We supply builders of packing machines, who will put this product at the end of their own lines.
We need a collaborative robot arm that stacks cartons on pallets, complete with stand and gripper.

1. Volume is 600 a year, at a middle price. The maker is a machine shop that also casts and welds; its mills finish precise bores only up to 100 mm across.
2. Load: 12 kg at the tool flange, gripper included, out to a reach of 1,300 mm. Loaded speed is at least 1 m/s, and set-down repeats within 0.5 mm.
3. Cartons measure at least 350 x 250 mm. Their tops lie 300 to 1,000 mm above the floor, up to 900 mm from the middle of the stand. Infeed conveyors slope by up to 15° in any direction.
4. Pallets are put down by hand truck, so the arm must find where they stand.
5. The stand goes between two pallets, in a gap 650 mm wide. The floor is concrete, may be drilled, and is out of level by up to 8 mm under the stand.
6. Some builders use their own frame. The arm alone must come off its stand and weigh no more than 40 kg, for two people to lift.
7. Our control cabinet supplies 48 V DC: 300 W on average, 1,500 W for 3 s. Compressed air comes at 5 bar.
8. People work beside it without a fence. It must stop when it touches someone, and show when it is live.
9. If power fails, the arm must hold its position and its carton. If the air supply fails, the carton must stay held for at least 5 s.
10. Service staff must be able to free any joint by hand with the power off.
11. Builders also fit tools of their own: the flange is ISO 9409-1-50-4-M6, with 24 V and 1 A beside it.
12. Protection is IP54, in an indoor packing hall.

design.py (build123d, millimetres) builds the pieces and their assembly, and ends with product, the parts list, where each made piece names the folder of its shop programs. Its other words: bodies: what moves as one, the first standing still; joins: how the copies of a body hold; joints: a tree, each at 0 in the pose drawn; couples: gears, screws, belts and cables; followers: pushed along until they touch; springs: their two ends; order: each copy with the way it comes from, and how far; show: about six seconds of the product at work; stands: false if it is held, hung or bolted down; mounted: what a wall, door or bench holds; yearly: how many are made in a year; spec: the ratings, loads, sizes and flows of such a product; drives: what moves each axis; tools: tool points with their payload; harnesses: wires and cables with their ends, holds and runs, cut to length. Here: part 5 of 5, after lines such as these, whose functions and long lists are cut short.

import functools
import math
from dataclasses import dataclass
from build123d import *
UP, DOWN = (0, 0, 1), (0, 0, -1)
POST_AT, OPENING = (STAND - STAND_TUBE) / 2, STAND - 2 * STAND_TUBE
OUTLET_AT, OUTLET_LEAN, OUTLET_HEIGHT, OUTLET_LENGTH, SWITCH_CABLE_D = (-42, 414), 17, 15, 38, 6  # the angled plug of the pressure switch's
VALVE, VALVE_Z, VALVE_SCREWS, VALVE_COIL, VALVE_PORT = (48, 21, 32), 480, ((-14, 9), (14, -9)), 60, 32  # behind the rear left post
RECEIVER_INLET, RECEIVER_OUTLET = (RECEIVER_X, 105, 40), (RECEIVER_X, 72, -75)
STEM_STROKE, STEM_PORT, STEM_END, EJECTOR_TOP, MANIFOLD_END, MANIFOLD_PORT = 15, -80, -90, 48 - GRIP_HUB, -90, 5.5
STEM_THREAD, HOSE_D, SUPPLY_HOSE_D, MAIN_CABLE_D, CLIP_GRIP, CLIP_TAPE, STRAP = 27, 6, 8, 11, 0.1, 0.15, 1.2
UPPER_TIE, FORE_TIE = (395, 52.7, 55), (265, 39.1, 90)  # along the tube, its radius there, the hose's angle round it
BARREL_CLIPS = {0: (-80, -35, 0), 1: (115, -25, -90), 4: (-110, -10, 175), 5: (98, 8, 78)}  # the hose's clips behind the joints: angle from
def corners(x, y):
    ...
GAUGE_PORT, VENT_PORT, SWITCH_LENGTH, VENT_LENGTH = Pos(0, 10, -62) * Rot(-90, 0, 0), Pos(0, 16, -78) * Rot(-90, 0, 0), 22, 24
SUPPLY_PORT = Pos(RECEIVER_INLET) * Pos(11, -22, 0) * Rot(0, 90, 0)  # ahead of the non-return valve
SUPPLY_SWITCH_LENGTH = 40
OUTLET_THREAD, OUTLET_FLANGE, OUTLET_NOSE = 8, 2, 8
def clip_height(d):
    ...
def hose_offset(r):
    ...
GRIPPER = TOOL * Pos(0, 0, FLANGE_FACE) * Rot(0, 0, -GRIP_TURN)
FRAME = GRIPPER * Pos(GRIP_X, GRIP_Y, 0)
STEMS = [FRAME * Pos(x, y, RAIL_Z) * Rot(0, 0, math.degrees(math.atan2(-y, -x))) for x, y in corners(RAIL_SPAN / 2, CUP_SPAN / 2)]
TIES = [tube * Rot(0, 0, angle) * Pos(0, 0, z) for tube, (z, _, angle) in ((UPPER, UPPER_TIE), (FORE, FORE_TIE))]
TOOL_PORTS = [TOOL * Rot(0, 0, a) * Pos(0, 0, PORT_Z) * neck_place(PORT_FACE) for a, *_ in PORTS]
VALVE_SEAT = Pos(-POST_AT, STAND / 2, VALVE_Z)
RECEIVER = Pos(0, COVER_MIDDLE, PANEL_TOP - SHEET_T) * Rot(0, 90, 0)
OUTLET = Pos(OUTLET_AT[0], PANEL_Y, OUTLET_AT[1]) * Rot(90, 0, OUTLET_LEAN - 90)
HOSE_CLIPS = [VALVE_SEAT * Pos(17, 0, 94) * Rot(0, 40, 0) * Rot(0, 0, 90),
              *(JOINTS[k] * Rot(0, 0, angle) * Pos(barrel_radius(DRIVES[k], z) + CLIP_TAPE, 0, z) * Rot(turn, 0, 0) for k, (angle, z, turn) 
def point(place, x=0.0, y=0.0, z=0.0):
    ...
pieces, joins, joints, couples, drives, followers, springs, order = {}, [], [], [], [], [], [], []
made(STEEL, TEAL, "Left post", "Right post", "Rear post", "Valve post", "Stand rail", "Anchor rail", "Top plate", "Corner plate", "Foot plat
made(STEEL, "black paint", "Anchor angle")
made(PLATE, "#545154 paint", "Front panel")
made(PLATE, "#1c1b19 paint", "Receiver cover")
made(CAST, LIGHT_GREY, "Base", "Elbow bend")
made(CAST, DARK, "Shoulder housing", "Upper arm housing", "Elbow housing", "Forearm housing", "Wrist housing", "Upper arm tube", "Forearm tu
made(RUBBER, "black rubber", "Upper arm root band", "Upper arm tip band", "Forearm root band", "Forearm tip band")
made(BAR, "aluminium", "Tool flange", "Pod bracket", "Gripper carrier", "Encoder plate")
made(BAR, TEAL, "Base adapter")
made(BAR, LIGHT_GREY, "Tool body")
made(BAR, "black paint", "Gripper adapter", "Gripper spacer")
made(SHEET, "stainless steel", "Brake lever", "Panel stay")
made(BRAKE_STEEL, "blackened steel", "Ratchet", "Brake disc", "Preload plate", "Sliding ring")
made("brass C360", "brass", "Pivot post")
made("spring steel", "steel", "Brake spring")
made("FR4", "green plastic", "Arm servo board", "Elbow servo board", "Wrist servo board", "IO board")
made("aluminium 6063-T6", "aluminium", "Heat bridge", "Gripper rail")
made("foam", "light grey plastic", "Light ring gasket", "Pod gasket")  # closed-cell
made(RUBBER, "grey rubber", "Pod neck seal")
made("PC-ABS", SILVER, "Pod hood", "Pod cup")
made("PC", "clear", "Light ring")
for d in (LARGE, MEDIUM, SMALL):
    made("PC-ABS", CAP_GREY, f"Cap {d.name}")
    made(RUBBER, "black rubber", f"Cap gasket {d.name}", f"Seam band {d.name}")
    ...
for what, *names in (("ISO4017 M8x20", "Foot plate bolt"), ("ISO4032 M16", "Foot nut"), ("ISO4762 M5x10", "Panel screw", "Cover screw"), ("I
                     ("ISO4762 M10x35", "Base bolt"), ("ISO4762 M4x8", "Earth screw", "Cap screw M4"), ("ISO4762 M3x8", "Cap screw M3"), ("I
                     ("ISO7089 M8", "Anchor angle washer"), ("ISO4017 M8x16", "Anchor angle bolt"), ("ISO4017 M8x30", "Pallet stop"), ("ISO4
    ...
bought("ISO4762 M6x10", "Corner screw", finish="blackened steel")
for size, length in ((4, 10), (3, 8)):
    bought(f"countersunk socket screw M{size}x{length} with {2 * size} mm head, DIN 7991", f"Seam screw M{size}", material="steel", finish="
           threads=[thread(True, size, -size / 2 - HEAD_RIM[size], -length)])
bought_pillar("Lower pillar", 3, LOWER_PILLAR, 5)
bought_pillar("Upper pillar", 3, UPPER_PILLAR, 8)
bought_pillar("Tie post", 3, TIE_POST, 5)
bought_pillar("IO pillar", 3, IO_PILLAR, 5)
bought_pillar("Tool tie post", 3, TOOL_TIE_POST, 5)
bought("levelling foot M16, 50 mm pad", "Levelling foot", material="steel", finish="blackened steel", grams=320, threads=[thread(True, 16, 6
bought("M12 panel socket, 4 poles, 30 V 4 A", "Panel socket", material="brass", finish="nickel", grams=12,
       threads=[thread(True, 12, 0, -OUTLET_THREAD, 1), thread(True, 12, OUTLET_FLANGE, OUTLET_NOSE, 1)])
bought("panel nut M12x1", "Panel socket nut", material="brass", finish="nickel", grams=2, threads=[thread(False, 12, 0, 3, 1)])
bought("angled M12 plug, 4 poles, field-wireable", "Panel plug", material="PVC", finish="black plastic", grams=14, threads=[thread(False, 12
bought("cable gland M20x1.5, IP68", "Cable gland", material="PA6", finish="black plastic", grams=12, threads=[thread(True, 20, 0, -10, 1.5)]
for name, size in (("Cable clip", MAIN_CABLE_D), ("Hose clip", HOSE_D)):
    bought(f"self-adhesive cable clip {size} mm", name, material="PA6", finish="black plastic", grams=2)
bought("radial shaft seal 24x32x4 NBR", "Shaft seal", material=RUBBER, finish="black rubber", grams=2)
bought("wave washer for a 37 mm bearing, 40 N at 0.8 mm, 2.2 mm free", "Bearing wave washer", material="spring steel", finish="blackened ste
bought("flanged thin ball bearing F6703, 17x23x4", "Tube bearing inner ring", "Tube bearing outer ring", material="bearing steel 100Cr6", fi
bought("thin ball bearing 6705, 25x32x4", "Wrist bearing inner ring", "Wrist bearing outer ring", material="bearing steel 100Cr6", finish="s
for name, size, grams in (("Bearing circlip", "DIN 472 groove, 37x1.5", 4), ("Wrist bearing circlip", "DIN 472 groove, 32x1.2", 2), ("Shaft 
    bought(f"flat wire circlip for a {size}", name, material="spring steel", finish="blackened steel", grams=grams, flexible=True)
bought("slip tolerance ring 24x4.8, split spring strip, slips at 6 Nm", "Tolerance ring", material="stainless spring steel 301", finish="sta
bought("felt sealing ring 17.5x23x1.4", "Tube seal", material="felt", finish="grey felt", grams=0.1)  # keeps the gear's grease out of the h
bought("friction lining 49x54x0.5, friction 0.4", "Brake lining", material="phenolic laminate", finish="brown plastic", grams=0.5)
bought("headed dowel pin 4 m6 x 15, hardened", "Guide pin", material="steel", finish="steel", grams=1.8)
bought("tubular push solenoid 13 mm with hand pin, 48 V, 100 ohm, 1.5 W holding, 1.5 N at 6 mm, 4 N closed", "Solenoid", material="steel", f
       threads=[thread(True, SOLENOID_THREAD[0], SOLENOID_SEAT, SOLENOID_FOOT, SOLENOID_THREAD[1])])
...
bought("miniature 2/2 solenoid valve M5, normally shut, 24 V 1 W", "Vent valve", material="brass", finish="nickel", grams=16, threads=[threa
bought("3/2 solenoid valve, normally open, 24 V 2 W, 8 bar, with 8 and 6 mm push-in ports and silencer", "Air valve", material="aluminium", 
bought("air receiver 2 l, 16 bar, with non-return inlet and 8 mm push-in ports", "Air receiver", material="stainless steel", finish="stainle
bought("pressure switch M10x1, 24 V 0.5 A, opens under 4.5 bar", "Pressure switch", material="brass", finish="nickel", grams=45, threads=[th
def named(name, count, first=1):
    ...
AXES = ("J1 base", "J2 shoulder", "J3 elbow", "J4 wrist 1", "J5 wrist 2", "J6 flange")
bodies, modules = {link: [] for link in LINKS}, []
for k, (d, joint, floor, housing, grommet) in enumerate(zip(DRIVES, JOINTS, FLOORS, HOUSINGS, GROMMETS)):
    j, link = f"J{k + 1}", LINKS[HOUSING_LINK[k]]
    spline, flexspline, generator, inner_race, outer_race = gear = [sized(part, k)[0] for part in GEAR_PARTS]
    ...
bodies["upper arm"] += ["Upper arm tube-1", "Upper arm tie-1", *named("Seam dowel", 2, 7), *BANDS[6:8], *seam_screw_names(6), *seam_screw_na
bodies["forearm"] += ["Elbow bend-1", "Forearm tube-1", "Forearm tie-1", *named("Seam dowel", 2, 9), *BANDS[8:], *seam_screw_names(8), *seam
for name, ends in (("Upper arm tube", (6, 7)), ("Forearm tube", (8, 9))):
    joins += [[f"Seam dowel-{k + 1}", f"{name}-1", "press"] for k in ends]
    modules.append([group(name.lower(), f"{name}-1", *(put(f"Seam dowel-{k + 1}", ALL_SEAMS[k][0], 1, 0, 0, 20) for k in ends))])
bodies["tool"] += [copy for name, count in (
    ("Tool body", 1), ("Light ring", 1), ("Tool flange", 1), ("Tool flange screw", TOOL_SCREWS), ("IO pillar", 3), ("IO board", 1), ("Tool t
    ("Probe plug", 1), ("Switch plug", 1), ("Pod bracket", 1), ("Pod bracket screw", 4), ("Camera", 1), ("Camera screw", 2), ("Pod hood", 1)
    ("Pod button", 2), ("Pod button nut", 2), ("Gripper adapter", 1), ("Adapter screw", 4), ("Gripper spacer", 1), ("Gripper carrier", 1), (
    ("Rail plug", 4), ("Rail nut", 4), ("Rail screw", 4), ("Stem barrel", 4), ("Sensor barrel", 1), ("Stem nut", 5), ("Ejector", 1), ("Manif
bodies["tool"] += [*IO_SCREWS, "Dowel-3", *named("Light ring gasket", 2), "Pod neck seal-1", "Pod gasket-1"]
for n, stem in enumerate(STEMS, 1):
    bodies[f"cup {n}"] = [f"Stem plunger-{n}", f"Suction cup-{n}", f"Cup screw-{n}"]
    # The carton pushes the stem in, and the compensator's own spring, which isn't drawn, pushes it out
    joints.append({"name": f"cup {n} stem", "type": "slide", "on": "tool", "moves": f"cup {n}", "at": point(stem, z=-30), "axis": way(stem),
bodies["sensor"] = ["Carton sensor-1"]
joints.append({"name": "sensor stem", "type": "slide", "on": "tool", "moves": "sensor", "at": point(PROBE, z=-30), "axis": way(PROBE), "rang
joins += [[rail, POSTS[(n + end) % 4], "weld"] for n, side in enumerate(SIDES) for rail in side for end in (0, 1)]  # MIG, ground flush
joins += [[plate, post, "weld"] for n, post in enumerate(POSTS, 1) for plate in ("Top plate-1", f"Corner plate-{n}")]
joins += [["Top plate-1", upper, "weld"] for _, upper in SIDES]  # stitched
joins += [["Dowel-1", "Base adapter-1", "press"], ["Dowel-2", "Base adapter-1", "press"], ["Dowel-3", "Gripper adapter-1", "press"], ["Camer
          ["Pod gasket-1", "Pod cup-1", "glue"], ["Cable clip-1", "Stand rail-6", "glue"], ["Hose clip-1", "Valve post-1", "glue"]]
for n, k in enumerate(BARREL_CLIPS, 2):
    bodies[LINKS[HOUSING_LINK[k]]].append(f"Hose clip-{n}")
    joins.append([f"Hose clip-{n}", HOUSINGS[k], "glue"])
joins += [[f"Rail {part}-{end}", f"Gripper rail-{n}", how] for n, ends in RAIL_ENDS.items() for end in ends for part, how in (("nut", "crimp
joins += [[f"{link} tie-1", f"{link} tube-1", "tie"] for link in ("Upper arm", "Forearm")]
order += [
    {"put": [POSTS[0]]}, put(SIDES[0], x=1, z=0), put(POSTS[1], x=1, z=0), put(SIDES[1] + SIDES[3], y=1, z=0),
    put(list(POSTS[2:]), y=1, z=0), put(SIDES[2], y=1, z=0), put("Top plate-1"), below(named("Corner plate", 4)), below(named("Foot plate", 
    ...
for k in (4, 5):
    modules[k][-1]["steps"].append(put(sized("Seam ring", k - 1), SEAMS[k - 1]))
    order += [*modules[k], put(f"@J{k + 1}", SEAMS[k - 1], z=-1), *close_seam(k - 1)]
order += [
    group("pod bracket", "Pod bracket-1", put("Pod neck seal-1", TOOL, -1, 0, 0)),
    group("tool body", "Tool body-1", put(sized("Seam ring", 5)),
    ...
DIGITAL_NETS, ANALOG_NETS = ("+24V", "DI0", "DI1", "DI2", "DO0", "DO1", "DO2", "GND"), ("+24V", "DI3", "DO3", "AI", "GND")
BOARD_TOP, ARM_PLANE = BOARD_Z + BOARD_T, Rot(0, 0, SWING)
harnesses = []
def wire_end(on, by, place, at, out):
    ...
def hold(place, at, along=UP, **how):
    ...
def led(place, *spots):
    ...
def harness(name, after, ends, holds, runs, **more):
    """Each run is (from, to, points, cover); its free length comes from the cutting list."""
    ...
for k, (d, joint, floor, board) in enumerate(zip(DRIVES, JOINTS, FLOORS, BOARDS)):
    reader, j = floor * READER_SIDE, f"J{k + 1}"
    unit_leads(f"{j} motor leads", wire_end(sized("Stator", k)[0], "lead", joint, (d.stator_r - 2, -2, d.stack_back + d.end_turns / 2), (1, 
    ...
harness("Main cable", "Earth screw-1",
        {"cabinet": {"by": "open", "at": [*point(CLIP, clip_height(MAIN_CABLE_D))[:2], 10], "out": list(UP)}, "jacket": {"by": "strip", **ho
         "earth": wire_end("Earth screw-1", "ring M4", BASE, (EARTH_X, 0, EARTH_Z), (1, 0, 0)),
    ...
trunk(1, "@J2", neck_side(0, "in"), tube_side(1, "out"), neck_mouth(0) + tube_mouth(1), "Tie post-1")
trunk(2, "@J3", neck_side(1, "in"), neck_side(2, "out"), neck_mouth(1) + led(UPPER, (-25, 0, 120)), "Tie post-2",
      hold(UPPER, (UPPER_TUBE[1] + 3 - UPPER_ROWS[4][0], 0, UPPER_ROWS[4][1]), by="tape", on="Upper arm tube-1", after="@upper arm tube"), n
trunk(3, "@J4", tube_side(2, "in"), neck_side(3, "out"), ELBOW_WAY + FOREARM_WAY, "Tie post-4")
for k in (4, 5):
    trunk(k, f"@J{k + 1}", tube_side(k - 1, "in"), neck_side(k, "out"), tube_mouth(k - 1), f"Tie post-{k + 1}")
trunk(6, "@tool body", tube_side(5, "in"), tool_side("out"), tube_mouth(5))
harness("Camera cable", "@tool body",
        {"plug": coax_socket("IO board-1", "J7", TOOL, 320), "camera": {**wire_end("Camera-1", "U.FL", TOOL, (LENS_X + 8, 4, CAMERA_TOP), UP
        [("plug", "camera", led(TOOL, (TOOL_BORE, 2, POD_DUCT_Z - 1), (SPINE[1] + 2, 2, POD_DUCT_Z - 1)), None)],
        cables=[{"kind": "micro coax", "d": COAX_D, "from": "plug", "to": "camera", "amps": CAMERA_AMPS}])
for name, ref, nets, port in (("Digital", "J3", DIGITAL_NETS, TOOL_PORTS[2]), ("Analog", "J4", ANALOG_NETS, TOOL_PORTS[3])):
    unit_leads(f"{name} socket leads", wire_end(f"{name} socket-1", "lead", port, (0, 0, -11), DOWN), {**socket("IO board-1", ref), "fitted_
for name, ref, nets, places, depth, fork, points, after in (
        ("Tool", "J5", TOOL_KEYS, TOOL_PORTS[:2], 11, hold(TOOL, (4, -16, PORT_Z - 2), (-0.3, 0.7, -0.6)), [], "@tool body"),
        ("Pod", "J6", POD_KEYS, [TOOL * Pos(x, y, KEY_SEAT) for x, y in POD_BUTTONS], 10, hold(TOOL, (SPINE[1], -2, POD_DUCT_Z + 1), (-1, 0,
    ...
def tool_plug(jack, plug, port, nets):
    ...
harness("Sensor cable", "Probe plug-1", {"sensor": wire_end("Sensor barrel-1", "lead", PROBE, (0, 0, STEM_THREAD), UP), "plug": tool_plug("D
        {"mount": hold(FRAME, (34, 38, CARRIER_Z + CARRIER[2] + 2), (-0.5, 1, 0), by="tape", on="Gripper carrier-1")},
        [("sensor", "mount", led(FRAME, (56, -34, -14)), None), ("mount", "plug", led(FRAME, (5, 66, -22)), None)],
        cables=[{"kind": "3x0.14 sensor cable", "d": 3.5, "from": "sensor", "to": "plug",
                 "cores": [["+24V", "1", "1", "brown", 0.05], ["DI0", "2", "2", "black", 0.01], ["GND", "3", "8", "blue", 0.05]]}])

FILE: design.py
harness("Switch cable", "Switch plug-1",
        {"switch": wire_end("Vacuum switch-1", "lead", FRAME * GAUGE_PORT, (0, 0, SWITCH_LENGTH), UP), "valve": wire_end("Vent valve-1", "lead", FRAME * VENT_PORT, (0, 0, VENT_LENGTH), UP),
         "plug": tool_plug("Analog socket-1", "Switch plug-1", TOOL_PORTS[3], ANALOG_NETS)}, {"fork": hold(FRAME, (-6, 62, -60), (-0.4, 0.8, 0.4))},
        [("switch", "fork", [], "sleeve"), ("valve", "fork", [], "sleeve"), ("fork", "plug", led(FRAME, (-33, 84, -18)), "sleeve")],
        wires=[[net, start, f"plug.{ANALOG_NETS.index(net) + 1}", f"AWG26 {colour}", 0.05] for net, start, colour in (
            ("+24V", "switch.1", "brown"), ("DI3", "switch.2", "black"), ("GND", "switch.3", "blue"), ("+24V", "valve.1", "red"), ("DO3", "valve.2", "white"))])
VALVE_MIDDLE = VALVE[1] / 2
harness("Valve cable", "Valve screw-1", {"coil": wire_end("Air valve-1", "lead", VALVE_SEAT, (VALVE_COIL - 10, VALVE_MIDDLE, -12), DOWN),
                                         "cabinet": {"by": "open", "at": point(VALVE_SEAT, VALVE_COIL - 10, VALVE_MIDDLE, 10 - VALVE_Z), "out": list(UP)}}, {}, [("coil", "cabinet", [], None)],
        cables=[{"kind": "2x0.25 cable", "d": 4, "from": "coil", "to": "cabinet", "cores": [["BOX_24V", "1", "1", "brown", 0.1], ["AIR_OFF", "2", "2", "blue", 0.1]]}])
SWITCH_CORES = (("BOX_24V", "1", "brown"), ("AIR_GOOD", "4", "black"))
harness("Pressure switch leads", "Cover screw-1",
        {"switch": wire_end("Pressure switch-1", "lead", RECEIVER * SUPPLY_PORT, (0, 0, SUPPLY_SWITCH_LENGTH), UP), "socket": wire_end("Panel socket-1", "solder", OUTLET, (0, 0, -OUTLET_THREAD), DOWN)},
        {}, [("switch", "socket", [[20, 10, 275], [-15, -80, 310], [-35, -115, 390]], "sleeve")],
        wires=[[net, f"switch.{n}", f"socket.{pin}", f"AWG24 {colour}", 0.01] for n, (net, pin, colour) in enumerate(SWITCH_CORES, 1)])
harness("Pressure switch cable", "Cover screw-1",
        {"plug": {**wire_end("Panel socket-1", "M12 4", OUTLET, (OUTLET_LENGTH, 0, OUTLET_HEIGHT), (1, 0, 0)), "drawn": "Panel plug-1", "fitted_in_place": True},
         "cabinet": {"by": "open", "at": [265, -40, 10], "out": list(UP)}},
        {"mount": hold(Location(), (POST_AT - 12, SWITCH_CABLE_D / 2 + 0.5 - OPENING / 2, 310), (1, 0, 0.15), by="tape", on="Right post-1")},
        [("plug", "mount", [[-8, -176, 334], [22, -173, 307], [70, -170, 295], [135, -170, 299]], None), ("mount", "cabinet", [[258, -140, 280], [265, -60, 150]], None)],
        cables=[{"kind": "2x0.5 cable", "d": SWITCH_CABLE_D, "from": "plug", "to": "cabinet", "cores": [[net, pin, pin, colour, 0.01] for net, pin, colour in SWITCH_CORES]}])

FLOOR_RUN = [[45, 135, 310], [50, 80, 180], [70, -70, 35], [140, -230, 8], [205, -400, 5]]
harness("Supply hose", "Cover screw-1", {"receiver": wire_end("Air receiver-1", "fitting", RECEIVER, RECEIVER_INLET, (0, 1, 0)),
                                            "mains air": {"by": "open", "at": [285, -520, 5], "out": [-0.8, 0.6, 0.1]}}, {}, [("receiver", "mains air", FLOOR_RUN, None)],
        cables=[{"kind": "blue PU hose", "d": SUPPLY_HOSE_D, "from": "receiver", "to": "mains air"}])
harness("Receiver hose", "Cover screw-1", {"receiver": wire_end("Air receiver-1", "fitting", RECEIVER, RECEIVER_OUTLET, (0, 1, 0)),
                                              "valve": wire_end("Air valve-1", "fitting", VALVE_SEAT, (0, VALVE_MIDDLE + VALVE_PORT, 0), (0, 1, 0))}, {}, [("receiver", "valve", [[-90, 210, 385], [-135, 335, 430], [-200, 340, 472]], None)],
        cables=[{"kind": "black PU hose", "d": SUPPLY_HOSE_D, "from": "receiver", "to": "valve"}])
# The hose is gripped on every link, so that each bow crosses one joint and no slack wanders to the floor or into the gripper.
# A single bow from the forearm to the gripper can't follow the wrist's travel, so there are three
HOSE_HOLDS = {name: hold(place, (clip_height(HOSE_D), 0, 0), by=f"Hose clip-{n}") for n, (name, place) in enumerate(zip(("post", *(f"J{k + 1} clip" for k in BARREL_CLIPS)), HOSE_CLIPS), 1)}
HOSE_HOLDS |= {link.lower(): hold(place, (hose_offset(r), 0, 0), by=f"{link} tie-1") for link, place, (_, r, _) in zip(("Upper arm", "Forearm"), TIES, (UPPER_TIE, FORE_TIE))}
HOSE_WAY = ("valve", "post", "J1 clip", "J2 clip", "upper arm", "forearm", "J5 clip", "J6 clip", "ejector")
HOSE_BOWS = (
    [],
    [(50, 300, 645), (190, 330, 650), (320, 290, 615), (330, 170, 615), (230, 50, 645), (110, 10, 685)],
    [(80, 35, 805), (95, 110, 815), (120, 165, 740), (110, 185, 685), (88, 160, 730)],
    [(85, 140, 850), (45, 135, 895), (-21, 138, 944), (-136, 143, 1028)],
    [(-262, 105, 1165), (-335, 20, 1165), (-410, -50, 1185), (-500, -50, 1230), (-575, 15, 1275)],
    [(-745, 55, 1255), (-830, 60, 1290), (-900, 80, 1280), (-890, 140, 1215)],
    [(-985, 185, 1190), (-990, 245, 1160), (-1025, 260, 1105), (-1060, 220, 1110)],
    [(-995, 222, 1152), (-935, 275, 1160), (-895, 235, 1205), (-940, 150, 1212), (-990, 110, 1178), (-1008, 103, 1120)])
harness("Air hose", "Forearm tie-1", {"valve": wire_end("Air valve-1", "fitting", VALVE_SEAT, (0, VALVE_MIDDLE, VALVE_PORT), UP), "ejector": wire_end("Ejector-1", "fitting", FRAME, (0, 0, EJECTOR_TOP), UP)},
        HOSE_HOLDS, [(start, end, led(ARM_PLANE, *bow), None) for start, end, bow in zip(HOSE_WAY, HOSE_WAY[1:], HOSE_BOWS)],
        cables=[{"kind": "black PU hose 6x4", "d": HOSE_D, "from": "valve", "to": "ejector"}])
for n, (stem, (x, y)) in enumerate(zip(STEMS, corners(MANIFOLD_PORT, MANIFOLD_PORT)), 1):
    harness(f"Cup hose {n}", "Manifold-1", {"manifold": wire_end("Manifold-1", "fitting", FRAME, (x, y, MANIFOLD_END), DOWN), "stem": wire_end(f"Stem plunger-{n}", "fitting", stem, (20, 0, STEM_PORT), (1, 0, 0))},
            {}, [("manifold", "stem", [], None)], cables=[{"kind": "black PU hose", "d": 4, "from": "manifold", "to": "stem"}])


# One cycle: press the cups onto a carton, lift it, swing over to the other pallet, set it down, and come back. The wrist keeps the cups level while they hold the carton.
def stance(swing, shoulder, elbow, tilt=0, turn=0, pressed=0):
    return dict(zip(AXES, (swing, shoulder, elbow, shoulder + elbow, tilt, turn))) | {f"cup {n} stem": pressed for n in range(1, 5)} | {"sensor stem": pressed / 3}


product = {
    "name": "Collaborative palletizing robot arm",
    "yearly": 600,
    "pieces": pieces, "bodies": bodies, "joins": joins, "joints": joints, "couples": couples, "followers": followers, "springs": springs, "drives": drives,
    "tools": [{"on": "Tool flange-1", "at": point(GRIPPER), "payload_kg": 12}],
    "harnesses": harnesses,
    "order": order,
    "show": [{"move": stance(0, -8, -6, pressed=STEM_STROKE), "seconds": 0.8}, {"move": stance(0, 16, -10), "seconds": 0.8}, {"move": stance(135, 18, -24, 0, -90), "seconds": 1.6},
             {"move": stance(135, 4, -36, 0, -90, STEM_STROKE), "seconds": 0.8}, {"move": stance(135, 20, -20, 20, -45), "seconds": 0.8}, {"move": stance(0, 0, 0), "seconds": 1.6}],
    "stands": False, "mounted": named("Levelling foot", 4) + named("Anchor angle", 2),  # the angles' anchors hold the feet on the floor
    "spec": {"grams": 33300 + 73000 + 1800, "volts": 48, "watts": 300, "mates": [["Tool flange-1", "PCD 50"]],
             "loads": [{"on": "Tool flange-1", "newtons": 118, "way": list(DOWN), "at": point(GRIPPER)}],
             "flows": [{"of": "air", "bar": 5, "in": point(FRAME, z=EJECTOR_TOP - 2), "out": point(FRAME, MANIFOLD_PORT, MANIFOLD_PORT, MANIFOLD_END + 2), "bore": 2.5}],
             "ip": 54},
}
